Hello,

We build water trailers and sell complete washing sets to solar service firms. What we lack is a robot that drives over the modules by remote control and washes them, so that nobody has to walk on the glass. We expect to take 200 a year and need to buy at about €9,000 each.

It should wash a strip at least 900 mm wide and take the standing water off behind it, at 30 m/min or more. Arrays slope up to 15 degrees, with gaps of up to 50 mm between modules. It must stop by itself before an edge. Mean pressure under the running gear must stay below 15 kPa.

Water comes from our trailer at up to 10 bar and 15 l/min, through a hose of 16 mm outside diameter. The hose lies on the array and may pull 50 N sideways and 20 N down. The robot must not run over it. Power cables are not allowed up there, so we need three hours on a charge, at 150 W mean.

The robot travels in vans: at most 1,350 mm wide and 1,100 mm long, not counting the hose and its connection. Two people lift it onto the array, so 45 kg at most, with proper places to hold.

It works outdoors and wet, IP65, from -10 to 60 °C. There must be a stop on the machine that cuts every drive and holds it on the slope.

Whatever does the scrubbing wears out; our customers must be able to change it on site with hand tools. Some will later want a second washing unit at the rear, so please leave the body ready to carry one.

Regards

---

**What the slope, the hose and the glass ask for**

I plan for a mass of 38.5 kg, which weighs 378 N. On 15 degrees, 98 N of that pulls downhill. The hose can add 50 N, the scrubbing about 44 N and the wiping about 30 N, so the running gear must push 222 N. Against the 365 N that presses on the glass, this needs a friction of 0.61. On wet glass that has to be tested.

Two people lift 189 N each. Each handle is designed for 200 N, which leaves out a jerk; that has to be worked out too.

**Belts instead of wheels**

Four wheels with patches of 60 x 10 mm would press with 378 / 2,400 mm² = 158 kPa, ten times the limit. Two belts, 60 mm wide and 440 mm between axles, give 378 / 52,800 mm² = 7 kPa, or 10 kPa once the tread grooves are taken off.

Three rollers per side carry the lower run. Their carrier is rigid and held level by two dowels, because the first roller must carry the nose over a gap. If a pulley does sink into a 50 mm gap, its 55 mm outer radius drops only 55 - √(55² - 25²) = 6 mm. The tub's floor is 20 mm up.

**Driving and holding**

Each track has a 120 W brushless gearmotor with 8.5 N m at 120 rpm. The 32-tooth, 10 mm pitch pulley moves 320 mm per turn, which gives 38 m/min.

- Climbing takes 111 N x 0.051 m = 5.7 N m per track.
- Turning on the spot at a friction of 0.6 adds about 2.2 N m. The sum is 7.9 N m before losses in belt and bearings. That is close to the rating, but turns are short and the motor gives 20 N m at its peak.
- The brakes hold 12 N m at the output. The slope and the hose's pull ask for 74 N x 0.051 m = 3.8 N m.

The pulley shaft runs in its own flange bearings on both sides of the pulley. An Oldham coupling passes on the torque, so the gearhead carries no belt pull.

**One roller brush across the front**

Two disc brushes of 450 mm would just cover the strip, but with a 646 mm body and a wiper that reaches 70 mm behind it they make 1,166 mm, over the length limit. I choose one roller, 135 mm in diameter and 1,090 mm long. It reaches 200 mm beyond the body on each side, so it scrubs near an edge while the belts stay inboard.

A motor in line with the brush would end 763 mm right of the middle. With 587 mm on the left that is 1,350 mm before any cover. A shorter brush would make room for it, but would reach less far beyond the belts. So the motor lies behind the head's beam and drives through a 06B chain with equal sprockets. Its 3 N m gives 3 / 0.0675 = 44 N at the bristle tips. Whether that suffices at full depth is to be tested.

The head hangs on two lugs and tilts about their upper M8 bolts, 158 mm behind the brush's axis. From its parked place it goes 9 degrees down, which lowers the brush by 25 mm. The bristles start 7.5 mm above the glass, so they can be bent by up to 17 mm.

**Keeping the hose off the tracks**

A hose fixed to the rear would be run over at the first turn. Instead it ends on a stainless lance that swings all the way round on the lid. The tip lies 900 mm from the swivel's axis. The robot's farthest corner, at the squeegee, is √(602² + 495²) = 779 mm away, so the tip passes outside everything.

The 20 N downward pull bends the 20 x 1 mm tube with 20 x 861 / 270 mm³ = 64 MPa, against a yield of about 205 MPa. The two swivel bearings, 37 mm apart, take 18 N m / 0.037 m = 490 N each, plus 25 N from the 50 N pull; their static rating is about 2 kN.

Six nozzles of 1 l/min at 3 bar pass 6 x √(10/3) = 11 l/min at 10 bar, ahead of the brush.

**A body without moulds**

A moulded shell would suit the shape, but at 200 a year and €9,000 I do not want tools to pay back. The hull is 2 mm 5052 sheet, laser-cut, folded and TIG-welded. This asks for open profiles, one bend radius and seams that a torch can reach. The side rails are 3 mm. Most turned pieces start as plain round bar, in stainless 303, acetal or 6061, and the pulleys start as extruded toothed bar. Motors, bearings, belts, chain, brush, battery, hinges and latch are bought.

The four corner posts are 30 mm 6061 bar, all with the same two M8 holes. The front pair carries the head; the rear pair stays free for a second one. Shims of 0.5 to 1.5 mm take up the welding error between posts, walls and lugs.

The squeegee is a silicone blade on a 990 mm aluminium bar. It slides 4 mm down and 11 mm up on two slotted ears.

**Power, cables and edge sensing**

A 25.9 V, 20 Ah pack holds 518 Wh, or 3.5 hours at 150 W. A gasketed box inside the tub holds the drivers, contactor and controller. The red latching button on the lid drops the contactor, and the brakes close.

Four ultrasonic sensors look down outboard of the belts, at least 122 mm beyond the axles, even with the belt adjustment run fully out. One lead serves the head and ends in a sealed plug. The front sensors plug into the same block on the brush motor. A 16 mm tube takes the water from the swivel to the spray pipe.

**Building and servicing**

The hull, head and lid are welded and coated first. Each track unit is built on its inner plate, closed by the side rail and bolted to the tub. Then come electrics, decks, lid, head, squeegee and lance.

To change the brush, two M8 bolts free the left end plate, and the brush slides off the drive hub's pin. For a new belt the idler runs in 22 mm, which frees 44 mm of belt. The head has to come off first, then the handle, the side deck and the side rail, because the head's lugs are bolted to the rail's posts and the deck's lip hangs over the rail. Before the lid opens wide, the lance is swung back and the feed tube pulled from its fitting. That is the price of putting the swivel on the lid.

**Check against the brief**

- Strip of 900 mm: met, 1,080 mm brushed and 990 mm wiped. The outer 45 mm on each side stays wet.
- Speed: met, 38 m/min, but perhaps not down steep arrays.
- Slope of 15 degrees: torque met, 5.7 of 8.5 N m; grip on wet glass to be tested. Below 0.61, the tread or the brushing depth must change.
- Gaps of 50 mm: to be tested, also whether the sensors tell a gap from an edge early enough to stop. The first roller lies only 4 mm ahead of the estimated centre of mass, so downhill it can't carry the nose and has to move forward.
- Stopping before an edge: missed on the steepest arrays. Stopping from 0.64 m/s in 122 mm takes 1.7 m/s², and a 15 degree descent adds 2.5, which needs a friction of 0.44 before any reaction time. If the sensors must first see past a 50 mm gap, only 122 - 50 = 72 mm are left and the friction needed rises to 0.57. Downhill it must be driven slower, so the controller caps the speed by itself, from a tilt sensor on its board. Braking tests on wet glass have to set the cap, which may fall below 30 m/min.
- Pressure: met as a mean, 11 kPa of 15 with the hose's 20 N; peaks under the rollers to be tested.
- Water: flow met, 11 l/min. Push-in fittings rated at exactly 10 bar would leave no margin, so they and the feed tube are rated for 15 bar at 60 °C. The elbow is glass-filled nylon for that reason. Every robot gets a leak test at 1.5 x 10 = 15 bar. Whether the stiffer tube still bows freely as the head tilts is to be tested.
- Hose: met for 20 N down and 50 N sideways, as long as it lies on the array and does not hang from the lance. Whether slack hose stays clear of the tracks when the robot backs toward it is to be tested.
- Three hours: met at 150 W mean with a fresh pack of the present kind in mild weather, 3.5 hours; with the new battery, and near -10 °C, where the pack gives less, to be tested.
- Size: met, 1,210 mm wide and about 970 mm long.
- Mass: met by estimate with the present battery, 38.5 kg. The centre of mass lies an estimated 110 mm ahead of the body's middle, and the handles sit level with it. With handles at the body's middle each carrier would need one hand under the beam, which is not safe on the way up to an array. Balancing the first robot has to confirm the place.
- IP65: to be tested. Motors and sensors are rated for it; the tub itself drains through one-way valves.
- -10 to 60 °C: missed at the top. In full sun I estimate that the battery reaches its limit at about 45 °C air and cuts out. The pack must be one that bears 60 - 45 = 15 °C more, which may cost running time but must leave 3 x 150 = 450 Wh. Which cells do that, and how large and heavy they make the pack, has to be worked out. Whether 15 °C is enough, and whether the drivers in their closed box bear the heat too, is to be tested in the sun. At the cold end, water left in swivel and spray pipe can freeze. Both need a means of draining, which isn't in the model yet, and then a test.
- Stop and hold: met for the stop and the brakes, 12 N m against 3.8 N m; the belts' grip on wet glass is to be tested. The button's flip guard can hinder a stop and must go.
- Brush change on site: met, two bolts.
- Second washing unit: met for the mounts only. It would need its own driver and water outlet, and the squeegee and the rear edge sensors would have to move. Two heads make about 1,154 mm, over the length limit; whether one may come off for the van is a question to the buyer.
- Price: not costed; parts and work must be added up against the €9,000.
- Remote control: not shown. Aerial and controller are drawn; the hand unit, its range and a stop on lost signal have to be worked out.

The new battery is not yet in the model that follows. One robot may be built to set the speed cap and run the tests, but I won't release the series before that battery and the other changes named above are in and the cap is set.

design.py (build123d, millimetres) builds the pieces and their assembly, and ends with product, the parts list, where each made piece names the folder of its shop programs. Its other words: bodies: what moves as one, the first standing still; joins: how the copies of a body hold; joints: a tree, each at 0 in the pose drawn; stops: copies that meet at the end of a range; loops: pins that close a linkage; couples: gears, screws, belts and cables; rolls: how it runs on the floor; cables: drawn only; order: each copy with the way it comes from, and how far; show: about six seconds of the product at work; along: threaded on before the wire is fixed; yearly: how many are made in a year; spec: the ratings, loads, sizes and flows of such a product; drives: what moves each axis. Part 1 of 5:

FILE: design.py
"""Tracked solar panel cleaning robot: x to the rear, y to its right, z up from the glass."""

from math import acos, atan2, cos, degrees, hypot, pi, radians, sin, tan

from build123d import *


# ---------------------------------------------------------------- stock and standard sizes
SHEET, PLATE = 2, 4  # 5052 sheet, bent at an inner radius of one thickness
EDGE = 0.5  # chamfer of turned ends and mouths
CLEAR = {3: 3.4, 4: 4.5, 5: 5.5, 6: 6.6, 8: 9, 10: 10.5}  # clearance holes
CLINCH = {4: (5.4, 7.9, 2), 6: (8.7, 11, 4)}  # self-clinching nuts: hole, body, height
SOCKET_HEAD = {3: (5.5, 2.5), 4: (7, 3), 5: (8.5, 4), 6: (10, 5), 8: (13, 6)}  # ISO 4762: head, key
BUTTON_HEAD = {4: (7.6, 2.2, 2.5), 6: (10.5, 3.3, 4)}  # ISO 7380: head, height, key
HEXAGON = {4: 7, 6: 10, 8: 13, 10: 16, 12: 18, 16: 24}  # across flats
PILLAR_THREAD = {4: 13, 6: 15}  # depth in a hexagon pillar
WASHER = {6: (6.4, 12, 1.6), 8: (8.4, 16, 1.6), 10: (10.5, 20, 2)}  # ISO 7089
WIDE_WASHER = {4: (4.3, 12, 1), 5: (5.3, 15, 1.2), 6: (6.4, 18, 1.6)}  # ISO 7093
WEDGE_WASHER = {6: (6.5, 13.5, 2), 8: (8.7, 16.6, 2)}  # DIN 25201 wide
SEAL_WASHER, AERIAL_SEAL = (4.5, 7, 1), (6.7, 10, 1)  # bonded seals for M4 and M6
B6002, B6900, B6902 = (15, 20.4, 32, 9), (10, 13.8, 22, 6), (15, 19.2, 28, 7)  # bore, inner ring, outside, width
KFL001 = dict(bore=12, ring=19, boss=38, bolts=48, length=63, flange=5.5, height=16)
KFL002 = dict(bore=15, ring=22, boss=42, bolts=53, length=67, flange=6.5, height=17.5)
G18, G38 = (9.728, 0.907), (16.662, 1.337)  # ISO 228 pipe threads G1/8 and G3/8: diameter, pitch
GRUB, GRUB_IN, GRUB_ANGLES = (3, 4), 2, (45, 135)  # the grub screws in a flange bearing's collar
GROMMET_HOLE, TAPPING_PILOT = 12, 3.2  # the pilot of an ST4.2 screw
# Only the bearing ring that turns against its load is pressed; the other one slides.
SEAT_TIGHT, THIN_SEAT_TIGHT, ACETAL_TIGHT, JOURNAL_TIGHT = 0.02, 0.01, 0.2, 0.01  # N7 seats, M6 for the thin 6902, acetal (0.11 at 60 C), k5 journals
SEAT_EASY, JOURNAL_EASY = 0.02, 0.01  # G7 seats and g6 journals, which slide in by hand
SIDES = (-1, 1)  # left, right

# ---------------------------------------------------------------- hull
BODY_X, BODY_Y, DECK_Z = 323, 345, 122
WALL_X, FRAME_Z = BODY_X - SHEET, DECK_Z - SHEET
TUB_Y, TUB_Z = 190, 20
FLOOR_Z = TUB_Z + SHEET
WALL_FLANGE = 28
HATCH_Y = 194  # seam between hatch frame and side deck
COLLAR_X, COLLAR_Y, COLLAR_R, COLLAR_H = 307, 176, 27, 23
DRAINS = [(-290, -40), (305, 40)]  # in the tub's floor
POST, POST_R, RAIL_Z = 30, 2, 36
SHIM_W, SHIM_L, SHIM_T = 28, 61, 1  # fills the assembly gap between a post and a wall or lug; picked from 0.5 to 1.5 thick
POST_X, POST_Y = WALL_X - SHIM_T - POST / 2, BODY_Y - POST / 2
LUG_Y, BOLT_PITCH = BODY_Y + SHIM_T, 33
LUG_BOLT_Z = (84, 84 - BOLT_PITCH)  # the head tilts about the upper one
POST_SCREW_Z, POST_THREAD = (100 - BOLT_PITCH, 100), 16
RAIL_T, RAIL_R, WEB_Y, RAIL_FLANGE, RAIL_X = 3, 4, 317, 24, POST_X - POST / 2
AXLE_WINDOW = 20
DECK_LIP, DECK_NOTCH = 15, 8
DECK_SCREW_X, DECK_SCREW_Y = 310, (218, 299)
HANDLE_SPAN, HANDLE_Y, HANDLE_D, HANDLE_H, HANDLE_R, HANDLE_THREAD = 120, 331, 10, 32, 12, 11
HANDLE_X = -110  # level with the centre of mass
FERRULE_D, FERRULE_H, FERRULE_FLOOR = 17, 5, 2
KEY_HOLE = 11  # lets the key reach the handle screws, and drains the rail

# ---------------------------------------------------------------- tracks
PULLEY_TEETH, BELT_PITCH, BELT_W = 32, 10, 60  # T10 belt of 120 teeth
PULLEY_D, GAP_DEPTH, GAP_MOUTH, GAP_FLOOR = 100, 2.6, 6.6, 3.9  # T10 pulley
BELT_TOOTH = (5.3, 3.5, 2.5)  # root, tip, height
BELT_BACK, TREAD_PITCH, TREAD_GROOVE = 5, 20, (6, 2.5)
RIB = (10, 6, 6)  # guide rib: root, tip, height
RIB_GROOVE = (11, 7)  # width, depth
DRIVE_X, AXLE_SPAN, AXLE_Z = -229, 440, PULLEY_D / 2 + BELT_BACK
IDLER_X, MID_X = DRIVE_X + AXLE_SPAN, DRIVE_X + AXLE_SPAN / 2
TRACK_ROOM = BELT_W + 7  # between inner plate and rail
INNER_Y = WEB_Y - TRACK_ROOM
TRACK_Y = WEB_Y - TRACK_ROOM / 2
INNER_PLATE_X, INNER_PLATE_TOP = (-270, 270), 104
SPACER_D, SPACER_L, SPACER_THREAD = 16, INNER_Y - PLATE - TUB_Y, 16
SPACERS = [(MID_X + dx, z) for dx in (-135, 135) for z in (48, 92)]
SHAFT_SEAT = TRACK_ROOM - 2 * KFL001["height"]  # both bearing rings lie against its shoulders
HUB_L = SHAFT_SEAT - 0.4  # the pulley floats 0.4 on its key
DISH_D, LIGHT_HOLE, LIGHT_PCD, IDLER_BORE = 86, 20, 59, 28
LIGHT_HOLES = 8
SHAFT_D, SHAFT_TAIL, SHAFT_NOSE, SHAFT_THREAD = 15, 43.5, 15, 12
RING_FOOT = 0.5  # a flange bearing's ring stands so far off its mounting face
PULLEY_KEY, COUPLING_KEY, SPROCKET_KEY = (5, 28), (4, 16), (5, 14)  # DIN 6885 A: width, length
KEY_DEPTH = {4: 2.5, 5: 3}  # in the shaft
COUPLING_D, COUPLING_Y, COUPLING_L, COUPLING_HUB = 38, 197.2, 40, 15  # Oldham; it takes 2.5 of offset, the bolted stack gives 1.6
TENON, TENON_PLAY = (8, 4.5), 0.1  # on each of its hubs: width, height
CLAMP_SLIT, CLAMP_L, CLAMP_SCREW = 1, 10, (-13, 6, 5)  # a hub's clamp, and the seat of its M4 screw
SLEEVE_D, AXLE_THREAD, AXLE_SPIGOT = 19, 14, (10, 12)  # the idler axle's spigots run in the slots: diameter, length
TENSION = (-22, 5)  # the idler's slot about its place; run in, it frees 44 of belt, and the rib needs 38 to cross the rims
TUG_H, TUG_TAB_X, TUG_TAB, TUG_SCREW_X = 22, 48, 21, 32  # from the idler's axis
TUG_COLLAR_D, TUG_COLLAR, EYE_D, EYE_W, EYE_L = 16, 6.5, 14, 7, 70
EYE_OUT = PLATE + TUG_COLLAR + EYE_W / 2
# The roller carrier is rigid: over a gap between modules its first roller must carry the nose.
CARRIER_Z, CARRIER_D, CARRIER_STUD = 86, 16, 24  # its bolt
ROLLER_D, ROLLER_BORE, ROLLER_AXLE_D, ROLLER_PITCH, CARRIER_R = 44, 19, 12, 105, 12
ROLLER_Z = BELT_BACK + BELT_TOOTH[2] + ROLLER_D / 2
ROLLER_X = [MID_X + k * ROLLER_PITCH for k in (-1, 0, 1)]
CARRIER_W = TRACK_ROOM - 2 * PLATE
ROLLER_SPACER = (10.1, 13, 1)  # between a bearing's inner ring and the carrier plate
ROLLER_L = CARRIER_W - 2 * ROLLER_SPACER[2] - 0.5  # it floats 0.5 between its spacers
ROLLER_HOLE = 6.2  # close on the screws, which set the rollers' height
DOWEL, DOWEL_SPAN, DOWEL_Z, DOWEL_SLOT = (5, 10), 140, 45.5, (7, 5.2)  # two pins in the inner plate hold the carrier level with the pulleys

# 60 mm planetary gearhead: 40 pilot, four M5 on a 52 circle, 14 shaft with a 5 key
GEAR_D, GEAR_PILOT, GEAR_PCD, GEAR_SHAFT, MOTOR_SQUARE = 60, 40, 52, 14, 57
GEAR_SCREWS = [(GEAR_PCD / 2 * cos(radians(a)), GEAR_PCD / 2 * sin(radians(a))) for a in (45, 135, 225, 315)]
TERMINAL_COVER = 6
TRACK_MOTOR = dict(gear=58, motor=70, brake=30, shaft=24)
BRUSH_MOTOR = dict(gear=46, motor=88, brake=0, shaft=40)

# ---------------------------------------------------------------- brush head, about the brush's axis
BRUSH_X, BRUSH_Z, BRUSH_D, BRUSH_L, HEAD_TILT = -463, 75, 135, 1090, 5
HEAD_RANGE = (-9, 2)  # 3 degrees down the bristles touch the glass, at 9 they are bent 17 mm
CORE_D, CORE_BORE, BRISTLE_ROWS = 60, 50, 42  # the tufts are drawn as rows
BRUSH_RING = (70, 5)  # the bright ring on each end: diameter, width
BEAM_X, BEAM_W, BEAM_TOP, BEAM_H = 101, 30, 60, 90
BEAM_LEFT, BEAM_RIGHT = -562, 568
BEAM_FRONT, BEAM_BACK, BEAM_BOTTOM = BEAM_X - BEAM_W / 2, BEAM_X + BEAM_W / 2, BEAM_TOP - BEAM_H
HOOD_CENTRE, HOOD_R, HOOD_T, HOOD_L, HOOD_ARC = (-12, 2), 113, 1.5, 1106, (30, 148)
LIP_CENTRE, LIP_R, LIP_BALL = (-6, 0), 84, 30
LIP_FOOT = 14  # width of the lip's foot, which runs down the beam's face
PIPE_D, PIPE_WALL = 25, 5  # the spray pipe under the hood's edge
PIPE_AT = (HOOD_CENTRE[0] + (HOOD_R - HOOD_T - PIPE_D / 2) * cos(radians(HOOD_ARC[1])),
           HOOD_CENTRE[1] + (HOOD_R - HOOD_T - PIPE_D / 2) * sin(radians(HOOD_ARC[1])))
NOZZLE_Y, NOZZLE_ANGLE = [200 * k - 500 for k in range(6)], 45  # ahead of straight down
INLET_D, INLET_H, INLET_FOOT, INLET_BORE, INLET_NOTCH = 20, 26, 14, 9, 22  # low enough for the lance to pass the raised head
NOTCH_FROM = 130  # degrees round the hood
HOSE_D, HOSE_BORE, HOSE_GRIP = 16, 12, 18
ELBOW_D, ELBOW_LEG, ELBOW_ARM, ELBOW_TURN = 23, 28, 36, 45
LUG_REACH, LUG_R = 15, 12
END_T, END_NOSE, END_BOSS, END_BOSS_H, END_WINDOW, END_BOLT_Z = 5, 32, 46, 6, 24, (30, -16)
ANGLE_T, ANGLE_R, ANGLE_W, ANGLE_L, ANGLE_SCREW_Y = 8, 15, 25, 112, (-526, -466)  # inside the beam
BEAM_DRAIN = 6  # two holes in the beam's back, below the angle's screws
CASE_BACK, CASE_BOTTOM, CASE_NOSE, CASE_NOSE_R, CASE_DEPTH = 183, -37, (-1, 1), 38, 45
CASE_SCREWS = [(0, 32), (0, -30), (145, 53), (145, -24)]
CASE_Y = BEAM_RIGHT + PLATE
CHAIN_PITCH, CHAIN_LINKS, CHAIN_ROLLER, SPROCKET_TEETH = 9.525, 44, 6.35, 13  # ISO 606 06B-1
SPROCKET_R = CHAIN_PITCH / 2 / sin(pi / SPROCKET_TEETH)
SPROCKET_D, SPROCKET_W, SPROCKET_HUB, SPROCKET_L, SPROCKET_SCREW = 43, 5.3, 28, 17, 12
SPROCKET_Y = CASE_Y + KFL002["height"] + 0.2
CHAIN_RUN, CHAIN_PLATE = (CHAIN_LINKS - SPROCKET_TEETH) / 2, 8.2  # pitches from sprocket to sprocket; height of a link
CHAIN_SPAN, CHAIN_RISE, CHAIN_LIFT = 147.2, 4.5, 8  # centres; degrees; how far the jockey lifts the slack run of a new chain
MOTOR_AT = (CHAIN_SPAN * cos(radians(CHAIN_RISE)), CHAIN_SPAN * sin(radians(CHAIN_RISE)))
# The motor is fixed. The jockey's arm swings up to 37 degrees, which takes up 2.6 % of the chain; its screw lies below the chain.
JOCKEY_ARM, JOCKEY_ARM_W, JOCKEY_ARM_T, JOCKEY_ANGLE, JOCKEY_PIN = 40, 15, 6, 5, 7  # it bears under the seventh pin from the motor's sprocket
JOCKEY_D, JOCKEY_L, JOCKEY_SLEEVE = 22, 23.5, (5.3, 8, 24)
BOX_Y, BOX_SCREW_Y, BOX_TONGUE = 412, (428, 510), 20  # motor box: a guard that drains, with no open contact in it
BOX_DRAINS = [(120, 470), (170, 470)]  # in its floor, for the head tilted down and up
MOTOR_END_Y = BEAM_RIGHT - BRUSH_MOTOR["gear"] - BRUSH_MOTOR["motor"]
LEAD_D, LEAD_BORE, BRUSH_LEAD = 8, 8.5, (128, -5)  # the hull's lead to the head, its grommets' bore, and where it passes the lug
SOCKET_AT, SOCKET_D, SOCKET_BLOCK, PLUG_L = (131, BRUSH_LEAD[1]), 20, (54, 22, 18), 38  # the potted connector block on the motor's end
SENSOR_PORTS, SENSOR_SPIGOT, SENSOR_PLUG = (27, 12), (8, 7), (10, 22)  # M8 ports behind the socket's axis; their plugs: diameter, length
HUB_D, HUB_FLANGE, HUB_DEPTH, PIN_D, PIN_IN = CORE_D, 4, 40, 6, 20
HUB_Y = BRUSH_L / 2 + HUB_FLANGE
CORE_ROOM = 3  # the plastic core grows and shrinks so far on its left hub
DOG_W, DOG_DEPTH, DOG_MOUTH = 6.3, 24, 9  # the open slots in the core's ends, which slide over the hubs' pins
STUB_COLLAR, STUB_END, STUB_END_D, STUB_FLATS = 20, 16, 12, (10, 9)  # the flats on its bare end: across, long

# ---------------------------------------------------------------- lid, swivel and lance
LID_X, LID_Y, LID_R, LID_Z, LID_T, SKIRT_H = 325, 194, 45, 152, 3, 25
LID_UNDER = LID_Z - LID_T
SKIRT_T = LID_T  # the skirt carries the friction hinges, and is cut from the lid's own sheet
GASKET_W, GASKET_T, GASKET_SQUEEZE = 14, 6, 2  # soft closed-cell EPDM
LINER_X, LINER_Y, LINER_T = (-248, 296), 165, 10  # foam that keeps the sun's heat in the lid from the battery
# The gas spring bears 6 to 10 of the lid's 14.5 N m, and the hinges' friction the rest.
STRUT_FOOT, STRUT_TOP, STRUT_LUG_R = (-270, 87), (-100, 135), 8  # x and z of its pins
STRUT_D, STRUT_ROD, STRUT_OPEN, STRUT_STROKE = 15, 6, 280, 105
STRUT_EYE, STRUT_NECK, STRUT_PIN = (13, 7.5), 17, (6, 8, 12)  # eye: diameter, width; pin: diameter, shoulder, M5 thread
HINGE_AT, HINGE_Y, HINGE_L, HINGE_SCREWS, HINGE_OPEN = (-330, 127), 92, 46, 28, 90  # the pin stands high enough for the open lid to clear the raised head
HINGE_SCREW_Z = (106, LID_UNDER - SKIRT_H / 2)
BUTTON_AT, GAUGE_AT, AERIAL_AT = (-274, 137), (-274, 81), (-274, -137)
BUTTON_D, GAUGE_D, AERIAL_D, AERIAL_TURN, GUARD_OPEN = 19, 32, 6.35, -28, 100
LATCH_X, LATCH_Y, LATCH_L, LATCH_W, LATCH_T, LATCH_KEY_Y, LATCH_D, LATCH_FLATS = 260, 26, 86, 28, 4, -22, 22, 20
LEVER_L, LEVER_W, LEVER_T, LEVER_PIN, LEVER_UP = 45, 18, 4, (7, 7), 40  # its pin from the barrel's axis and the lid; it pops up 40 degrees
LATCH_GASKET = (1, 0.8)  # free and squeezed
CAM_L, CAM_W, CAM_T, CAM_SQUARE, CAM_Z = 45, 20, 4, 8, FRAME_Z - SHEET  # its top face
CAM_RAMP = (6, 2.8)  # length, drop
SWIVEL_X, FLANGE_D, FLANGE_T, FLANGE_PCD, FLANGE_TURN = -209, 90, 6, 70, 45
FLANGE_NOTCH, NOTCH_R = [(27, 11), (47, 21)], 5  # at the rear: a corner of its floor, and a point of its flank
FLANGE_SCREWS = [(FLANGE_PCD / 2 * cos(radians(a)), FLANGE_PCD / 2 * sin(radians(a))) for a in range(FLANGE_TURN, 360, 90)]
FLANGE_SEAL, FLANGE_RECESS = (5, 1.5), (8, 1.15)  # an O-ring round each screw; its recess: diameter, depth
BACKING, BACKING_T = (90, 160), 6
HOUSING_D, HOUSING_H, NECK_D, NECK_H, HOUSING_FLAT, OUTLET_Z = 46, 34, 28, 42, 19, 19
WELL_Z, WELL_THREAD, OUTLET_THREAD = 12, 20, 10
FINE = (16, 1)  # the spindle's thread, put in with sealant
SPINDLE_D, SPINDLE_FLATS, SPINDLE_NECK, SPINDLE_COLLAR = 17, 14, 24, (20, 2)  # the neck lifts the lance 8 clear of the raised head's elbow
SPINDLE_FOOT, SPINDLE_BORE = 18, 6
WAIST_D, WAIST_L, WAIST_ANGLE = 13.6, 6.5, 20  # ports and brake flats lie inside the fitted O-rings' bore of 14.2, behind ramps
CAP_D, CAP_H, CAP_FLAT, CAP_SPOT = 34, 44, 14, 22
CAP_BORE, CAP_ROOM, SEAL_GROOVE, SEAL_Z = 15.2, (19, 14), (18.3, 2.7), 12
GALLERY, WEEP_D, WEEP_Z = (25, 2.5), 1.5, 1.6  # what leaks past a seal gathers before the bearing and runs out of a weep hole
# A disc spring presses a lined washer on the upper bearing's outer ring: 2 N m keep the lance upright on the open lid, and 2.5 N at its tip swing it.
BRAKE_D, BRAKE_T, BRAKE_FLATS, LINING_BORE, LINING_T = 27, 1.5, 11.5, 22, 1
DISC_SPRING, DISC_FITTED = (11.2, 22.5, 0.6), 0.9  # DIN 2093 C 22.5, 1.4 high when free: 400 N
CAP_Z = LID_Z + NECK_H + SPINDLE_NECK
LANCE_D, LANCE_WALL, LANCE_L, LANCE_ANGLE = 20, 1, 825, 23  # degrees left of straight ahead
NIPPLE_L, NIPPLE_PILOT, NIPPLE_SPIGOT, NIPPLE_BORE = 25, (13, 4), 15, 9  # pilot, spigot and bore
NIPPLE_BEAD = (CAP_SPOT - 0.2, 4)  # the collar that is welded to the cap

# ---------------------------------------------------------------- squeegee, from the blade's edge
WIPER_X, WIPER_LEAN, WIPER_L = 385, 15, 990
WIPER_RANGE = (-4, 11)  # down, the blade bends on the glass; up, it clears it
BAR_Z, BAR_R, BLADE_T, BLADE_H, BLADE_SCREW_Z = (33, 95), 12, 4, 55, 44
BLADE_SPACER = (4.3, 7, 3.5)  # the screws clamp on these, and squeeze the blade by an eighth
BLADE_SCREW_Y = [175 * (k - 2.5) for k in range(6)]
EAR_Y, EAR_W, EAR_TOP, EAR_BOLT_Z = 260, 42, 124, 110
ARM_T, ARM_Z, ARM_FOOT_Z, ARM_SCREW_Z, ARM_SCREWS = 3, 78, 44, 56, 20

# ---------------------------------------------------------------- electrics
# The edge sensors look down outboard of the belts, and 126 or more beyond the axles: the front pair from inside the beam, the rear pair behind the posts.
SENSOR_D, SENSOR_L, SENSOR_NUT = 12, 55, (17, 4)  # M12 x 1; its nut across flats, and high
FRONT_SENSOR_Y, SENSOR_WINDOW, SENSOR_PLATE, SENSOR_SCREWS = 380, 22, 52, 36
REAR_SENSOR_X, REAR_SENSOR_Z, SHELF_Z, SHELF_L, SHELF_H = 338, 30, 46, 27, 64
BEAM_LEAD, BEAM_GROMMET = (MOTOR_END_Y - SOCKET_BLOCK[2] / 2, 43), 16  # y and z of the hole into the motor box; a plug passes it beside the other lead
LEAD_X, SENSOR_LEAD_Y, SENSOR_LEAD_Z, HEAD_LEAD_Z = 296, 300, 104, 52  # grommets in the tub and the end walls
LEAD_SLOT_Y, LEAD_SLOT = 264, 28  # the head's lead crosses the front wall aslant
CHARGE_AT, CHARGE_D = (158, 103), 12  # y and z of the charging socket in the rear wall, above the squeegee
CONTROL_X, CONTROL_Y, PILLAR_H = (-135, 95), 130, 70
CONTROL_Z = FLOOR_Z + SHEET
COVER_Z = CONTROL_Z + SEAL_WASHER[2] + PILLAR_H
CONTROL_H = COVER_Z - GASKET_T + GASKET_SQUEEZE - FLOOR_Z
PILLARS = [(x, s * (CONTROL_Y - 14)) for x in (CONTROL_X[0] + 14, CONTROL_X[1] - 14) for s in SIDES]
COVER_LAP, COVER_T = 6, 3
DRIVER_X, DRIVER_Y, DRIVER = -54, (-76, 0, 76), (96, 62, 30)
DRIVER_STUDS = [(DRIVER_X + s * (DRIVER[0] / 2 - 5), y + s * (DRIVER[1] / 2 - 5)) for y in DRIVER_Y for s in SIDES]
FUSE_AT, CONTACTOR_AT, BUS_AT, FOOT_SPAN = (40, 104), (66, 62), (18, 62), 50
POWER_STUDS = ([(FUSE_AT[0] + s * FOOT_SPAN / 2, FUSE_AT[1]) for s in SIDES]
               + [(x, y + s * FOOT_SPAN / 2) for x, y in (CONTACTOR_AT, BUS_AT) for s in SIDES])
BOARD_AT, BOARD, BOARD_R, BOARD_T, BOARD_LIFT = (48, -38), (80, 130), 2, 1.6, 10
BOARD_HOLES = [(a * (BOARD[0] / 2 - 4.5), b * (BOARD[1] / 2 - 4.5)) for a in SIDES for b in SIDES]
BOARD_TOP = FLOOR_Z + BOARD_LIFT + BOARD_T
PORTS = {"left driver": (-33, -42), "brush driver": (-33, -17), "right driver": (-33, 8), "aerial": (-5, -58),  # on the board
         "rear left sensor": (33, -48), "front left sensor": (33, -35), "front right sensor": (33, -22), "rear right sensor": (33, -9),
         "gauge": (33, 4), "button": (33, 16), "supply": (14, 58), "contactor": (-12, 58)}
MOTOR_GLAND_Z, SIDE_GLAND_Z = 46, 72
SIDE_GLAND_X, BATTERY_GLAND_X = (-80, -55, -30), 40
BATTERY_X, BATTERY = 200, (170, 260, 82)
BATTERY_TOP, BATTERY_PLUG = CONTROL_Z + BATTERY[2], (140, 100)
BATTERY_GRIP, BATTERY_BOSS, BATTERY_LEAD_Z = (14, 120, 26), (26, 4), BATTERY_TOP + 16  # the pack's handle, and the boss under its connector
TRAY_H, STRAP_X, STRAP_W, STRAP_STUD_Y, STRAP_PILLAR = 25, 226, 30, 136, 85
STRAP_Z, PAD_Y, PAD_L, PAD_T = CONTROL_Z + STRAP_PILLAR, 90, 60, 4  # the pads are squeezed by a quarter

# ---------------------------------------------------------------- frames
HEAD = Pos(BRUSH_X, 0, BRUSH_Z) * Rot(0, HEAD_TILT, 0)
WIPER = Pos(WIPER_X, 0, -PLATE * sin(radians(WIPER_LEAN))) * Rot(0, -WIPER_LEAN, 0)
CAP = Pos(SWIVEL_X, 0, CAP_Z) * Rot(0, 0, 180 + LANCE_ANGLE)
UP, DOWN = (0, 0, 1), (0, 0, -1)
ON_BASE = (Align.CENTER, Align.CENTER, Align.MIN)
HANGING = (Align.CENTER, Align.CENTER, Align.MAX)


def place(at, z_dir=UP, x_dir=None):
    """The place of a piece whose z axis points along z_dir."""
    return Plane(at, x_dir=x_dir or ((0, 1, 0) if abs(z_dir[0]) > 0.99 else (1, 0, 0)), z_dir=z_dir).location


def upright(y):
    """The place of a flat piece that is drawn in x and z, with its far face at y."""
    return place((0, y, 0), (0, -1, 0))


def seen(frame, point):
    """A point of a frame, in the robot's coordinates."""
    return tuple((frame * Pos(point)).position)


def polar(radius, angle, centre=(0, 0)):
    return centre[0] + radius * cos(radians(angle)), centre[1] + radius * sin(radians(angle))


def tangent_angle(point, centre, radius):
    """Where a line from a point behind a circle touches its top, in degrees."""
    dx, dy = point[0] - centre[0], point[1] - centre[1]
    return degrees(atan2(dy, dx) + acos(radius / hypot(dx, dy)))


def folded(points, t, r, plane=Plane.XY):
    """Section of a folded sheet: one face runs through the points, the metal lies to their left."""
    points = [Vector(p) for p in points]
    ways = [(b - a).normalized() for a, b in zip(points, points[1:])]
    lefts = [Vector(-w.Y, w.X) for w in ways]
    far = [p + (a + b) * (t / (1 + a.dot(b))) for p, a, b in zip(points, lefts[:1] + lefts, lefts + lefts[-1:])]
    with BuildSketch(plane) as section:
        Polygon(*far[::-1], *points, align=None)
        for k in range(1, len(points) - 1):
            radii = (r + t, r) if ways[k - 1].cross(ways[k]).Z > 0 else (r, r + t)
            for corner, radius in zip((points[k], far[k]), radii):
                fillet(section.vertices().sort_by_distance(corner)[0], radius)
    return section.sketch


def half_section(outside, inside=None):
    """Section of a turned piece, from its outside and its bore as (diameter, z), both rising in z."""
    inside = inside or [(0, outside[0][1]), (0, outside[-1][1])]
    with BuildSketch(Plane.XZ) as section:
        Polygon(*[(d / 2, z) for d, z in outside + inside[::-1]], align=None)
    return section.sketch


def bar(d, z0, z1, edge=EDGE):
    """Outside of a plain round length with chamfered ends."""
    return [(d - 2 * edge, z0), (d, z0 + edge), (d, z1 - edge), (d - 2 * edge, z1)]


def bore(d, z0, z1, edge=EDGE):
    """A plain bore with chamfered mouths."""
    return [(d + 2 * edge, z0), (d, z0 + edge), (d, z1 - edge), (d + 2 * edge, z1)]


def tapped_hole(at, way, d, depth, pitch):
    """Cuts a blind thread, and the tap drill's hole and point beyond it."""
    core, full = d - pitch, depth + 2 * pitch
    with BuildPart() as hole:
        revolve(half_section([(d, 0), (d, depth), (core, depth), (core, full), (0, full + 0.3 * core)],
                             [(0, 0)]), Axis.Z)
    add(place(at, way) * hole.part, mode=Mode.SUBTRACT)


def keyseat(key, shaft_d, z):
    """Cuts a shaft's keyseat on its +x side."""
    with BuildSketch(Plane((shaft_d / 2 - KEY_DEPTH[key[0]], 0, z), x_dir=UP, z_dir=(1, 0, 0))) as seat:
        SlotOverall(key[1], key[0])
    extrude(seat.sketch, amount=key[0], mode=Mode.SUBTRACT)


def keyway_top(width, bore_d):
    """How far a hub's keyway reaches from the axis (DIN 6885)."""
    return bore_d / 2 + width - KEY_DEPTH[width] + 0.3


def keyway(width, bore_d, z0, z1):
    """Cuts a hub's keyway on its +x side."""
    with Locations((0, 0, z0)):
        Box(keyway_top(width, bore_d), width, z1 - z0, align=(Align.MIN, Align.CENTER, Align.MIN), mode=Mode.SUBTRACT)


def hexagon(flats, z0, z1, mode=Mode.ADD):
    with BuildSketch(Plane.XY.offset(z0)) as section:
        RegularPolygon(flats / 2, 6, major_radius=False)
    extrude(section.sketch, amount=z1 - z0, mode=mode)


# ================================================================ hull
def make_tub():
    with BuildPart() as tub:
        extrude(folded([(-TUB_Y, FRAME_Z), (-TUB_Y, TUB_Z), (TUB_Y, TUB_Z), (TUB_Y, FRAME_Z)], SHEET, SHEET, Plane.YZ),
                amount=WALL_X, both=True)
        with BuildSketch(Plane.XZ):
            with Locations(*[(s * WALL_X, FRAME_Z) for s in SIDES]):  # room for the walls' flanges
                Rectangle(2 * (WALL_FLANGE - SHEET), 2 * SHEET)
                Rectangle(4 * SHEET, 4 * SHEET, rotation=45)
            with Locations((DRIVE_X, AXLE_Z)):
                Circle(GEAR_PILOT / 2 + 0.2)
                with Locations(*GEAR_SCREWS):
                    Circle(CLEAR[5] / 2)
            with Locations(*SPACERS):
                Circle(CLEAR[6] / 2)
            with Locations((LEAD_X, SENSOR_LEAD_Z)):
                Circle(GROMMET_HOLE / 2)
        extrude(amount=TUB_Y, both=True, mode=Mode.SUBTRACT)
        with BuildSketch(Plane.XZ):  # the head's lead comes in on the right
            with Locations((-LEAD_X, HEAD_LEAD_Z)):
                Circle(GROMMET_HOLE / 2)
        extrude(amount=-TUB_Y, mode=Mode.SUBTRACT)
        with BuildSketch(Plane.XY.offset(TUB_Z)):
            with Locations(*PILLARS):
                Circle(4 / 2)
            with Locations(*[(STRAP_X, s * STRAP_STUD_Y) for s in SIDES]):
                Circle(6 / 2)
            with Locations(*DRAINS):
                Circle(GROMMET_HOLE / 2)
        extrude(amount=SHEET, mode=Mode.SUBTRACT)
    return tub.part


def end_wall(holes, slots=()):
    """Closes the tub and joins the rails; its outer face is x = 0. holes: (y, z, diameter); slots: (y, z, length)."""
    half, flange_half = BODY_Y - 1, BODY_Y - POST - 1
    with BuildPart() as wall:
        extrude(folded([(0, TUB_Z), (0, FRAME_Z), (-WALL_FLANGE, FRAME_Z)], SHEET, SHEET, Plane.XZ), amount=half, both=True)
        with BuildSketch(Plane.YZ):
            for s in SIDES:
                with Locations((s * half, TUB_Z)):  # clear of the ground outside the tub
                    Rectangle(2 * (half - TUB_Y), 2 * (RAIL_Z - TUB_Z))
                with Locations((s * half, FRAME_Z)):  # the flange stops short of the post
                    Rectangle(2 * (half - flange_half), 6 * SHEET)
                with Locations(*[(s * POST_Y, z) for z in POST_SCREW_Z]):
                    Circle(CLEAR[6] / 2)
            for y, z, d in holes:
                with Locations((y, z)):
                    Circle(d / 2)
            for y, z, length in slots:
                with Locations((y, z)):
                    SlotOverall(length, GROMMET_HOLE)
        extrude(amount=-WALL_FLANGE, mode=Mode.SUBTRACT)
        with BuildSketch(Plane.XY.offset(FRAME_Z)):
            with Locations(*[(DECK_SCREW_X - BODY_X, s * y) for s in SIDES for y in DECK_SCREW_Y]):
                Circle(CLINCH[4][0] / 2)
        extrude(amount=-SHEET, mode=Mode.SUBTRACT)
    return wall.part


HINGE_SCREW_Y = [s * HINGE_Y + k * HINGE_SCREWS / 2 for s in SIDES for k in SIDES]
ARM_SCREW_Y = [s * EAR_Y + k * ARM_SCREWS / 2 for s in SIDES for k in SIDES]


def make_front_wall():
    return end_wall([(y, HINGE_SCREW_Z[0], CLINCH[4][0]) for y in HINGE_SCREW_Y], [(-LEAD_SLOT_Y, HEAD_LEAD_Z, LEAD_SLOT)])


def make_rear_wall():
    return end_wall([(y, ARM_SCREW_Z, CLINCH[6][0]) for y in ARM_SCREW_Y] + [(s * SENSOR_LEAD_Y, SENSOR_LEAD_Z, GROMMET_HOLE) for s in SIDES]
                    + [(*CHARGE_AT, CHARGE_D + 0.5)])


def make_hatch_frame():
    with BuildPart() as frame:
        with BuildSketch():
            Rectangle(2 * BODY_X, 2 * HATCH_Y)
            RectangleRounded(2 * (COLLAR_X - SHEET), 2 * (COLLAR_Y - SHEET), COLLAR_R - SHEET, mode=Mode.SUBTRACT)
        extrude(amount=SHEET)
    return frame.part


def half_band(x, y, r, t):
    """Half of a rounded rectangular band, open toward -y."""
    return folded([(x, 0), (x, y), (-x, y), (-x, 0)], t, r - t)


def make_hatch_collar():
    with BuildPart() as collar:
        extrude(half_band(COLLAR_X, COLLAR_Y, COLLAR_R, SHEET), amount=COLLAR_H / 2, both=True)
    return collar.part


def make_corner_post():
    with BuildPart() as post:
        with BuildSketch(Plane.XY.offset(RAIL_Z)):
            RectangleRounded(POST, POST, POST_R)
        extrude(amount=FRAME_Z - RAIL_Z)
        with BuildSketch(Plane.XZ):  # M8 for a brush head, front and rear alike
            with Locations(*[(0, z) for z in LUG_BOLT_Z]):
                Circle(8 / 2)
        extrude(amount=POST / 2, both=True, mode=Mode.SUBTRACT)
        for z in POST_SCREW_Z:
            tapped_hole((POST / 2, 0, z), (-1, 0, 0), 6, POST_THREAD, 1)
    return post.part


def make_post_shim():
    with BuildPart() as shim:
        with BuildSketch():
            RectangleRounded(SHIM_W, SHIM_L, POST_R)
            with GridLocations(0, BOLT_PITCH, 1, 2):
                Circle(CLEAR[8] / 2, mode=Mode.SUBTRACT)
        extrude(amount=SHIM_T)
    return shim.part


def axle_holes():
    """What rail and inner plate have in common: the seats of drive, carrier and idler."""
    with BuildSketch() as holes:
        with Locations((DRIVE_X, AXLE_Z)):
            Circle(AXLE_WINDOW / 2)
            with GridLocations(KFL001["bolts"], 0, 2, 1):
                Circle(CLEAR[6] / 2)
        with Locations((MID_X, CARRIER_Z)):
            Circle(CLEAR[10] / 2)
        with Locations((IDLER_X + sum(TENSION) / 2, AXLE_Z)):
            SlotCenterToCenter(TENSION[1] - TENSION[0], CLEAR[AXLE_SPIGOT[0]])
        with Locations((IDLER_X + TUG_SCREW_X, AXLE_Z)):
            Circle(CLINCH[4][0] / 2)
    return holes.sketch


def make_right_rail():
    """A channel that opens outward; the inner face of its web is y = 0."""
    with BuildPart() as rail:
        extrude(folded([(RAIL_FLANGE, FRAME_Z), (0, FRAME_Z), (0, RAIL_Z), (RAIL_FLANGE, RAIL_Z)], RAIL_T, RAIL_R, Plane.YZ),
                amount=RAIL_X, both=True)
        extrude(Plane.XZ * axle_holes(), amount=-RAIL_T, mode=Mode.SUBTRACT)
        for z, d in ((FRAME_Z - RAIL_T, CLEAR[6]), (RAIL_Z, KEY_HOLE)):
            with BuildSketch(Plane.XY.offset(z)):
                with Locations((HANDLE_X, HANDLE_Y - WEB_Y)), GridLocations(HANDLE_SPAN, 0, 2, 1):
                    Circle(d / 2)
            extrude(amount=RAIL_T, mode=Mode.SUBTRACT)
    return rail.part


def make_left_rail():
    return mirror(make_right_rail(), Plane.XZ)


def make_right_deck():
    with BuildPart() as deck:
        extrude(folded([(BODY_Y, -DECK_LIP), (BODY_Y, 0), (HATCH_Y + 0.5, 0)], SHEET, SHEET, Plane.YZ), amount=BODY_X, both=True)
        with BuildSketch():
            with Locations(*[(s * BODY_X, BODY_Y) for s in SIDES]):  # the lip ends at the posts
                Rectangle(2 * (BODY_X - RAIL_X + 1), 2 * DECK_NOTCH)
            with Locations(*[(s * DECK_SCREW_X, y) for s in SIDES for y in DECK_SCREW_Y]):
                Circle(CLEAR[5] / 2)
            with Locations((HANDLE_X, HANDLE_Y)), GridLocations(HANDLE_SPAN, 0, 2, 1):
                Circle(7 / 2)
        extrude(amount=-DECK_LIP, mode=Mode.SUBTRACT)
    return deck.part


def make_left_deck():
    """The same blank, folded the other way."""
    return mirror(make_right_deck(), Plane.XZ)


def make_handle():
    half = HANDLE_SPAN / 2
    with BuildPart() as handle:
        with BuildLine(Plane.XZ):
            FilletPolyline((-half, 0), (-half, HANDLE_H), (half, HANDLE_H), (half, 0), radius=HANDLE_R)
        with BuildSketch(Plane((-half, 0, 0))):
            Circle(HANDLE_D / 2)
        sweep()
        for s in SIDES:
            tapped_hole((s * half, 0, 0), UP, 6, HANDLE_THREAD, 1)
    return handle.part


FERRULE = ([(FERRULE_D, 0), (FERRULE_D, FERRULE_H - 1.5), (FERRULE_D - 3, FERRULE_H)],
           [(CLEAR[6], 0), (CLEAR[6], FERRULE_FLOOR), (HANDLE_D + 0.2, FERRULE_FLOOR), (HANDLE_D + 0.2, FERRULE_H)])


def turned(profile):
    with BuildPart() as piece:
        revolve(half_section(*profile), Axis.Z)
    return piece.part


def make_ferrule():
    return turned(FERRULE)


# ================================================================ track units
def make_inner_plate():
    with BuildPart() as plate:
        with BuildSketch():
            with Locations((sum(INNER_PLATE_X) / 2, (RAIL_Z + INNER_PLATE_TOP) / 2)):
                RectangleRounded(INNER_PLATE_X[1] - INNER_PLATE_X[0], INNER_PLATE_TOP - RAIL_Z, 8)
            add(axle_holes(), mode=Mode.SUBTRACT)
            with Locations(*SPACERS):
                Circle(CLEAR[6] / 2, mode=Mode.SUBTRACT)
            with Locations((MID_X, (RAIL_Z + INNER_PLATE_TOP) / 2)), GridLocations(150, 0, 2, 1):
                SlotOverall(90, 30, mode=Mode.SUBTRACT)  # lets the dirt out
            with Locations((MID_X, DOWEL_Z)), GridLocations(DOWEL_SPAN, 0, 2, 1):
                Circle(DOWEL[0] / 2, mode=Mode.SUBTRACT)  # H7
        extrude(amount=PLATE)
    return plate.part


def both_ends(half):
    """A whole profile from its half above z = 0."""
    return [(d, -z) for d, z in half[::-1]] + half


def tapped_rod(outside, thread):
    """A rod about z = 0 with M6 in both ends."""
    with BuildPart() as rod:
        revolve(half_section(outside), Axis.Z)
        for s in SIDES:
            tapped_hole((0, 0, s * outside[-1][1]), (0, 0, -s), 6, thread, 1)
    return rod.part


IDLER_SEAT = HUB_L / 2 - B6002[3]  # the pulley's shoulders; the inner rings slide on the plain axle
PLATE_SPACER = bar(SPACER_D, -SPACER_L / 2, SPACER_L / 2)
IDLER_SEAT_D, SLEEVE_L = B6002[2] - SEAT_TIGHT, (TRACK_ROOM - HUB_L) / 2 - 0.2
IDLER_AXLE = both_ends(bar(B6002[0] - JOURNAL_EASY, 0, TRACK_ROOM / 2, 0.3)[2:] + [(AXLE_SPIGOT[0], TRACK_ROOM / 2)]
                       + bar(AXLE_SPIGOT[0], 0, TRACK_ROOM / 2 + AXLE_SPIGOT[1])[2:])
IDLER_SLEEVE = (bar(SLEEVE_D, 0, SLEEVE_L, 0.3), bore(B6002[0] + 0.2, 0, SLEEVE_L, 0.3))
ROLLER_SEAT, ROLLER_SEAT_D, ROLLER_JOURNAL = ROLLER_L / 2 - B6900[3], B6900[2] - ACETAL_TIGHT, B6900[0] - JOURNAL_EASY
AXLE_SHOULDER = ROLLER_SEAT - 0.5  # clear of the inner rings: side thrust goes to the spacers, and never draws a bearing from its seat
ROLLER_AXLE = both_ends(bar(ROLLER_AXLE_D, 0, AXLE_SHOULDER, 0.2)[2:] + [(ROLLER_JOURNAL, AXLE_SHOULDER)] + bar(ROLLER_JOURNAL, 0, CARRIER_W / 2, 0.3)[2:])


def make_plate_spacer():
    return tapped_rod(PLATE_SPACER, SPACER_THREAD)


def make_idler_axle():
    return tapped_rod(IDLER_AXLE, AXLE_THREAD)


def make_idler_sleeve():
    """Keeps a bearing from walking along the axle when the robot turns."""
    return turned(IDLER_SLEEVE)


def make_roller_axle():
    return tapped_rod(ROLLER_AXLE, AXLE_THREAD)


def grooved(d, length, groove_d, edge=1):
    """Outside of a wheel with a groove for the belt's guide rib."""
    return both_ends([(groove_d, RIB_GROOVE[0] / 2), (d, RIB_GROOVE[0] / 2), (d, length / 2 - edge), (d - 2 * edge, length / 2)])


PULLEY_RIM = grooved(PULLEY_D, BELT_W, PULLEY_D - 2 * RIB_GROOVE[1], EDGE)
DISH = [(DISH_D, HUB_L / 2), (DISH_D, BELT_W / 2)]
DRIVE_PULLEY_BORE = both_ends([(SHAFT_D, HUB_L / 2 - EDGE), (SHAFT_D + 2 * EDGE, HUB_L / 2)] + DISH)
IDLER_PULLEY_BORE = both_ends([(IDLER_BORE, IDLER_SEAT), (IDLER_SEAT_D, IDLER_SEAT)] + bore(IDLER_SEAT_D, 0, HUB_L / 2)[2:] + DISH)


def pulley_gap(reach=PULLEY_D / 2):
    """A tooth gap on the +x axis, with its flanks drawn out to a radius."""
    floor = PULLEY_D / 2 - GAP_DEPTH
    mouth = GAP_FLOOR + (GAP_MOUTH - GAP_FLOOR) * (reach - floor) / GAP_DEPTH
    return [(reach, -mouth / 2), (floor, -GAP_FLOOR / 2), (floor, GAP_FLOOR / 2), (reach, mouth / 2)]


def pulley(inside):
    with BuildPart() as wheel:
        revolve(half_section(PULLEY_RIM, inside), Axis.Z)
        with BuildSketch():
            with PolarLocations(0, PULLEY_TEETH):
                Polygon(*pulley_gap()[::-1], align=None)
            with PolarLocations(LIGHT_PCD / 2, LIGHT_HOLES, start_angle=180 / LIGHT_HOLES):
                Circle(LIGHT_HOLE / 2)
        extrude(amount=BELT_W / 2, both=True, mode=Mode.SUBTRACT)
    return wheel.part


def make_drive_pulley():
    with BuildPart() as wheel:
        add(pulley(DRIVE_PULLEY_BORE))
        keyway(PULLEY_KEY[0], SHAFT_D, -HUB_L / 2, HUB_L / 2)
    return wheel.part


def make_idler_pulley():
    return pulley(IDLER_PULLEY_BORE)


SHAFT_FIT = SHAFT_D - 0.03  # slides into a reamed hub
SHAFT_ENDS = (-SHAFT_SEAT / 2 - SHAFT_TAIL, SHAFT_SEAT / 2 + SHAFT_NOSE)
JOURNAL = KFL001["bore"] - JOURNAL_EASY  # the rail comes off with its bearing when the belt is changed
DRIVE_SHAFT = (bar(JOURNAL, *SHAFT_ENDS)[:2] + [(JOURNAL, -SHAFT_SEAT / 2)] + bar(SHAFT_FIT, -SHAFT_SEAT / 2, SHAFT_SEAT / 2, 0.3)
               + [(JOURNAL, SHAFT_SEAT / 2)] + bar(JOURNAL, *SHAFT_ENDS)[2:])
COUPLING_KEY_Z = SHAFT_ENDS[0] + 1.5 + COUPLING_KEY[1] / 2


def make_drive_shaft():
    """A screw in its nose, reached through the rail's window, clamps the outer bearing's ring against the shoulder."""
    with BuildPart() as shaft:
        revolve(half_section(DRIVE_SHAFT), Axis.Z)
        keyseat(PULLEY_KEY, SHAFT_D, 0)
        keyseat(COUPLING_KEY, KFL001["bore"], COUPLING_KEY_Z)
        tapped_hole((0, 0, SHAFT_ENDS[1]), DOWN, 6, SHAFT_THREAD, 1)
    return shaft.part


TUG_SPACER = (bar(TUG_COLLAR_D, 0, TUG_COLLAR, 0.3), bore(AXLE_SPIGOT[0] + 0.2, 0, TUG_COLLAR, 0.3))
ROLLER = (grooved(ROLLER_D, ROLLER_L, ROLLER_D - 2 * (RIB_GROOVE[1] - BELT_TOOTH[2])),
          both_ends([(ROLLER_BORE, ROLLER_SEAT), (ROLLER_SEAT_D, ROLLER_SEAT)] + bore(ROLLER_SEAT_D, 0, ROLLER_L / 2)[2:]))
CARRIER_AXLE = both_ends([(CARRIER_D, CARRIER_W / 2 - EDGE), (CARRIER_D - 2 * EDGE, CARRIER_W / 2), (10, CARRIER_W / 2),
                          (10, CARRIER_W / 2 + CARRIER_STUD - 1), (8, CARRIER_W / 2 + CARRIER_STUD)])


def make_tensioner_collar():
    return turned(TUG_SPACER)


def make_roller():
    return turned(ROLLER)


def make_carrier_axle():
    return turned([CARRIER_AXLE])

def make_carrier_plate():
    rollers, bolt = [(x - MID_X, ROLLER_Z) for x in ROLLER_X], (0, CARRIER_Z)
    with BuildPart() as plate:
        with BuildSketch():
            Polygon(rollers[0], rollers[-1], bolt, align=None)
            offset(amount=CARRIER_R)
            with Locations(*rollers):
                Circle(ROLLER_HOLE / 2, mode=Mode.SUBTRACT)
            with Locations(bolt):
                Circle(CLEAR[10] / 2, mode=Mode.SUBTRACT)
            with Locations((0, ROLLER_Z + 18)), GridLocations(70, 0, 2, 1):
                Circle(14, mode=Mode.SUBTRACT)
            with Locations((0, DOWEL_Z)), GridLocations(DOWEL_SPAN, 0, 2, 1):
                SlotOverall(*DOWEL_SLOT, mode=Mode.SUBTRACT)
        extrude(amount=PLATE)
    return plate.part


def make_tensioner_bracket():
    """Lies on z = 0 about the idler's axis; the eye bolt pulls against its tab."""
    nose = TENSION[0] - TUG_H / 2  # long enough to cover the whole slot
    with BuildPart() as bracket:
        extrude(folded([(TENSION[0], 0), (TUG_TAB_X, 0), (TUG_TAB_X, TUG_TAB)], PLATE, PLATE, Plane.XZ), amount=TUG_H / 2, both=True)
        with BuildSketch():
            with Locations((nose / 2, 0)):
                SlotOverall(-nose, TUG_H)
        extrude(amount=PLATE)
        with BuildSketch():
            with Locations((sum(TENSION) / 2, 0)):
                SlotCenterToCenter(TENSION[1] - TENSION[0], CLEAR[AXLE_SPIGOT[0]])
            with Locations((TUG_SCREW_X, 0)):
                Circle(CLEAR[4] / 2)
        extrude(amount=PLATE, mode=Mode.SUBTRACT)
        with BuildSketch(Plane.YZ.offset(TUG_TAB_X)):
            with Locations((0, EYE_OUT)):
                Circle(CLEAR[6] / 2)
        extrude(amount=-PLATE, mode=Mode.SUBTRACT)
    return bracket.part


def loop_places(span, radius, count, straight):
    """Even places round a belt or chain from (-span / 2, radius), clockwise; straight of them make one run. Their y points outward."""
    half, found = count / 2, []
    for k in range(count):
        step = k % half
        if step <= straight:
            here = Pos(-span / 2 + span * step / straight, radius)
        else:
            here = Pos(span / 2, 0) * Rot(0, 0, -180 * (step - straight) / (half - straight)) * Pos(0, radius)
        found.append(Rot(0, 0, 180 * (k >= half)) * here)
    return found


def make_track_belt():
    root, tip, height = BELT_TOOTH
    runs, inner = AXLE_SPAN // BELT_PITCH, PULLEY_D / 2
    count, blocks = 2 * runs + PULLEY_TEETH, TREAD_PITCH // BELT_PITCH
    with BuildPart() as belt:
        with BuildSketch():
            SlotCenterToCenter(AXLE_SPAN, PULLEY_D + 2 * BELT_BACK)
            tooth = [(-root / 2, 0), (-tip / 2, -height), (tip / 2, -height), (root / 2, 0)]
            Polygon(*[seen(at, corner)[:2] for at in loop_places(AXLE_SPAN, inner, count, runs) for corner in tooth][::-1],
                    align=None, mode=Mode.SUBTRACT)
            with Locations(*loop_places(AXLE_SPAN, inner + BELT_BACK, count, runs)[1::blocks]):
                Rectangle(TREAD_GROOVE[0], 2 * TREAD_GROOVE[1], mode=Mode.SUBTRACT)
        extrude(amount=BELT_W / 2, both=True)
        with BuildSketch():
            SlotCenterToCenter(AXLE_SPAN, PULLEY_D + 1)
            SlotCenterToCenter(AXLE_SPAN, PULLEY_D - 2 * RIB[2], mode=Mode.SUBTRACT)
        extrude(amount=RIB[0] / 2, both=True)
    return belt.part


def insert_outline(unit, play=0):
    """Outside of a flange bearing's insert, whose middle is captive in the housing."""
    neck, belly = unit["ring"] + 2 * play, unit["ring"] + 6 + 2 * play
    return [(neck, 0 if play else RING_FOOT), (neck, 2.5 - play), (belly, 2.5 - play), (belly, 9.5 + play), (neck, 9.5 + play), (neck, unit["height"])]


def make_flange_housing(unit):
    ear = (unit["length"] - unit["bolts"]) / 2
    with BuildPart() as housing:
        with BuildSketch():
            Circle(unit["boss"] / 2)
            with GridLocations(unit["bolts"], 0, 2, 1):
                Circle(ear)
            with BuildSketch(mode=Mode.ADD):
                a = degrees(acos((unit["boss"] / 2 - ear) / (unit["bolts"] / 2)))
                flank = [polar(ear, a, (unit["bolts"] / 2, 0)), polar(unit["boss"] / 2, a)]
                upper = flank + [(-x, y) for x, y in flank[::-1]]
                Polygon(*upper, *[(x, -y) for x, y in upper[::-1]], align=None)
            with GridLocations(unit["bolts"], 0, 2, 1):
                Circle(3.5, mode=Mode.SUBTRACT)
        extrude(amount=unit["flange"])
        Cylinder(unit["boss"] / 2 - 1, unit["height"] - 4, align=ON_BASE)
        revolve(half_section(insert_outline(unit, 0.05)), Axis.Z, mode=Mode.SUBTRACT)
    return housing.part


def grub_places(unit):
    """Where the grub screws of an insert's collar meet the shaft, with z pointing out."""
    return [Rot(0, 0, a) * place((unit["bore"] / 2, 0, unit["height"] - GRUB_IN), (1, 0, 0)) for a in GRUB_ANGLES]


def make_flange_ring(unit):
    """The insert's inner ring, tapped for two grub screws."""
    with BuildPart() as ring:
        revolve(half_section(insert_outline(unit), bore(unit["bore"], RING_FOOT, unit["height"], 0.3)), Axis.Z)
        with Locations(*grub_places(unit)):
            Cylinder(GRUB[0] / 2, unit["bore"], mode=Mode.SUBTRACT)
    return ring.part


def make_gearmotor(unit):
    """Gearhead, motor and brake behind the mounting face z = 0."""
    back = -unit["gear"] - unit["motor"]
    with BuildPart() as case:
        Cylinder(GEAR_D / 2, unit["gear"], align=HANGING)
        Cylinder(GEAR_PILOT / 2, 3, align=ON_BASE)
        with BuildSketch(Plane.XY.offset(-unit["gear"])) as stator:
            Rectangle(MOTOR_SQUARE, MOTOR_SQUARE)
            chamfer(stator.vertices(), 6)
        extrude(amount=-unit["motor"])
        if unit["brake"]:
            with Locations((0, 0, back)):
                Cylinder(27, unit["brake"], align=HANGING)
            with Locations((MOTOR_SQUARE / 2, 0, DRIVER_Y[2] - TUB_Y + SHEET)):  # terminal cover
                Box(2 * TERMINAL_COVER, 34, 22)
        with Locations((0, 0, 3)):
            Cylinder(17 / 2 + 0.05, 33, align=HANGING, mode=Mode.SUBTRACT)
        with Locations(*GEAR_SCREWS):
            Cylinder(5 / 2, 10, align=HANGING, mode=Mode.SUBTRACT)
    return case.part


def make_gearmotor_shaft(unit):
    with BuildPart() as shaft:
        revolve(half_section([(17, -29.9), (17, 4), (GEAR_SHAFT, 4)] + bar(GEAR_SHAFT, 4, unit["shaft"])[2:]), Axis.Z)
        with BuildSketch(Plane((GEAR_SHAFT / 2 - KEY_DEPTH[5], 0, unit["shaft"] / 2 + 3), x_dir=UP, z_dir=(1, 0, 0))):
            SlotOverall(unit["shaft"] - 9, 5)
        extrude(amount=5)
    return shaft.part


def make_coupling_hub(bore_d, key_width):
    """Hub of an Oldham coupling, from its outer face: the key drives it, and a screw across the slit clamps it along the shaft."""
    with BuildPart() as hub:
        revolve(half_section(bar(COUPLING_D, 0, COUPLING_HUB), bore(bore_d, 0, COUPLING_HUB, 1)[:2] + [(bore_d, COUPLING_HUB)]), Axis.Z)
        with BuildSketch(Plane.XY.offset(COUPLING_HUB)):
            Rectangle(COUPLING_D, TENON[0], rotation=45)
            Circle(COUPLING_D / 2 - 1, mode=Mode.INTERSECT)
            Circle(bore_d / 2, mode=Mode.SUBTRACT)
        extrude(amount=TENON[1])
        keyway(key_width, bore_d, 0, COUPLING_HUB + TENON[1])
        Box(COUPLING_D, CLAMP_SLIT, CLAMP_L, align=(Align.MAX, Align.CENTER, Align.MIN), mode=Mode.SUBTRACT)
        with Locations((0, 0, CLAMP_L)):  # frees the clamp from the tenon
            Box(COUPLING_D, COUPLING_D, CLAMP_SLIT, align=(Align.MAX, Align.CENTER, Align.MIN), mode=Mode.SUBTRACT)
        with Locations(place(CLAMP_SCREW, (0, 1, 0))):
            Cylinder(SOCKET_HEAD[4][0] / 2 + 0.25, COUPLING_D, align=ON_BASE, mode=Mode.SUBTRACT)
            Cylinder(CLEAR[4] / 2, CLAMP_SCREW[1], align=HANGING, mode=Mode.SUBTRACT)
            Cylinder(4 / 2, COUPLING_D, align=HANGING, mode=Mode.SUBTRACT)  # M4
    return hub.part


def make_coupling_disc():
    """Slides on the tenons of both hubs, which cross; the motor hub's face is z = 0."""
    room = COUPLING_L - 2 * COUPLING_HUB
    with BuildPart() as disc:
        revolve(half_section(bar(COUPLING_D - 2, TENON_PLAY, room - TENON_PLAY)), Axis.Z)
        with Locations(Rot(0, 0, 45), Pos(0, 0, room) * Rot(0, 0, -45)):
            Box(COUPLING_D, TENON[0] + TENON_PLAY, 2 * (TENON[1] + TENON_PLAY), mode=Mode.SUBTRACT)
    return disc.part


def make_dowel():
    """m6."""
    return turned([bar(DOWEL[0] + JOURNAL_TIGHT, 0, DOWEL[1])])


def make_eye_bolt():
    with BuildPart() as bolt:
        Cylinder(EYE_D / 2, EYE_W)
        with BuildSketch(Plane.YZ):
            Circle(6 / 2)
        extrude(amount=EYE_L)
        Hole(6.1 / 2)
    return bolt.part


# ================================================================ brush head
TONGUE_SLOT = (BOX_TONGUE + 4, 3)  # in the beam's back, under its top wall
SENSOR_SCREW_Y = [s * FRONT_SENSOR_Y + k * SENSOR_SCREWS / 2 for s in SIDES for k in SIDES]
BEAM_BACK_HOLES = [(y, 0, BEAM_DRAIN) for y in ANGLE_SCREW_Y] + [(BEAM_LEAD[0], BEAM_LEAD[1] - BEAM_TOP + BEAM_H / 2, BEAM_GROMMET)]  # y, z, diameter


def make_beam():
    """Its axis runs along y through the origin."""
    with BuildPart() as beam:
        with BuildSketch(Plane.XZ.offset(-BEAM_LEFT)):
            Rectangle(BEAM_W, BEAM_H)
            Rectangle(BEAM_W - 2 * SHEET, BEAM_H - 2 * SHEET, mode=Mode.SUBTRACT)
        extrude(amount=BEAM_LEFT - BEAM_RIGHT)
        with BuildSketch(Plane.XY.offset(BEAM_H / 2)):
            with Locations(*[(0, y) for y in ANGLE_SCREW_Y]):
                Circle(8 / 2)
            with Locations(*[(0, y) for y in BOX_SCREW_Y]):
                Circle(CLEAR[4] / 2)
        extrude(amount=-SHEET, mode=Mode.SUBTRACT)
        with BuildSketch(Plane.XY.offset(-BEAM_H / 2)):
            with Locations(*[(0, y) for y in (*BOX_SCREW_Y, *SENSOR_SCREW_Y)]):
                Circle(TAPPING_PILOT / 2)
            with GridLocations(0, 2 * FRONT_SENSOR_Y, 1, 2):
                Circle(SENSOR_WINDOW / 2)
        extrude(amount=SHEET, mode=Mode.SUBTRACT)
        with BuildSketch(Plane.YZ.offset(BEAM_W / 2)):
            with Locations(*[(y, BEAM_H / 2 - SHEET - TONGUE_SLOT[1] / 2) for y in BOX_SCREW_Y]):
                SlotOverall(*TONGUE_SLOT)
            for y, z, d in BEAM_BACK_HOLES:
                with Locations((y, z)):
                    Circle(d / 2)
        extrude(amount=-SHEET, mode=Mode.SUBTRACT)
    return beam.part


def make_hood():
    """Rolled about the y axis."""
    with BuildPart() as hood:
        with BuildSketch(Plane.XZ):
            with BuildLine():
                outer = CenterArc((0, 0), HOOD_R, HOOD_ARC[0], HOOD_ARC[1] - HOOD_ARC[0])
                inner = CenterArc((0, 0), HOOD_R - HOOD_T, HOOD_ARC[0], HOOD_ARC[1] - HOOD_ARC[0])
                Line(outer @ 0, inner @ 0)
                Line(outer @ 1, inner @ 1)
            make_face()
        extrude(amount=HOOD_L / 2, both=True)
        with BuildSketch(Plane.XZ):  # notch for the inlet
            Polygon((0, 0), polar(2 * HOOD_R, NOTCH_FROM), polar(2 * HOOD_R, HOOD_ARC[1] + 5), align=None)
        extrude(amount=INLET_NOTCH / 2, both=True, mode=Mode.SUBTRACT)
    return hood.part


def make_hood_lip():
    """Carries an end of the hood on the beam, and closes the spray pipe."""
    rear = polar(HOOD_R, HOOD_ARC[0], HOOD_CENTRE)
    with BuildPart() as lip:
        with BuildSketch():
            with Locations(HOOD_CENTRE):
                Circle(HOOD_R)
            Polygon((0, 0), (BEAM_FRONT, 0), (BEAM_FRONT, rear[1]), (BEAM_FRONT, 2 * HOOD_R),
                    polar(2 * HOOD_R, HOOD_ARC[1] - 20, HOOD_CENTRE), polar(2 * HOOD_R, HOOD_ARC[1], HOOD_CENTRE), HOOD_CENTRE,
                    align=None, mode=Mode.INTERSECT)
            with Locations(LIP_CENTRE):
                Circle(LIP_R, mode=Mode.SUBTRACT)
            with Locations(PIPE_AT):
                Circle(LIP_BALL / 2)
            with Locations((BEAM_FRONT, BEAM_TOP - BEAM_H / 2)):
                Rectangle(LIP_FOOT, BEAM_H - 2 * SHEET, align=(Align.MAX, Align.CENTER))
        extrude(amount=SHEET)
    return lip.part


NOZZLE_WAY = (-sin(radians(NOZZLE_ANGLE)), 0, -cos(radians(NOZZLE_ANGLE)))


def make_spray_pipe():
    with BuildPart() as pipe:
        with BuildSketch(Plane.XZ):
            Circle(PIPE_D / 2)
            Circle(PIPE_D / 2 - PIPE_WALL, mode=Mode.SUBTRACT)
        extrude(amount=HOOD_L / 2, both=True)
        Cylinder(INLET_FOOT / 2, PIPE_D, align=ON_BASE, mode=Mode.SUBTRACT)
        with Locations(*[place((0, y, 0), NOZZLE_WAY, (0, 1, 0)) for y in NOZZLE_Y]):
            Cylinder(G18[0] / 2, PIPE_D, align=ON_BASE, mode=Mode.SUBTRACT)
    return pipe.part
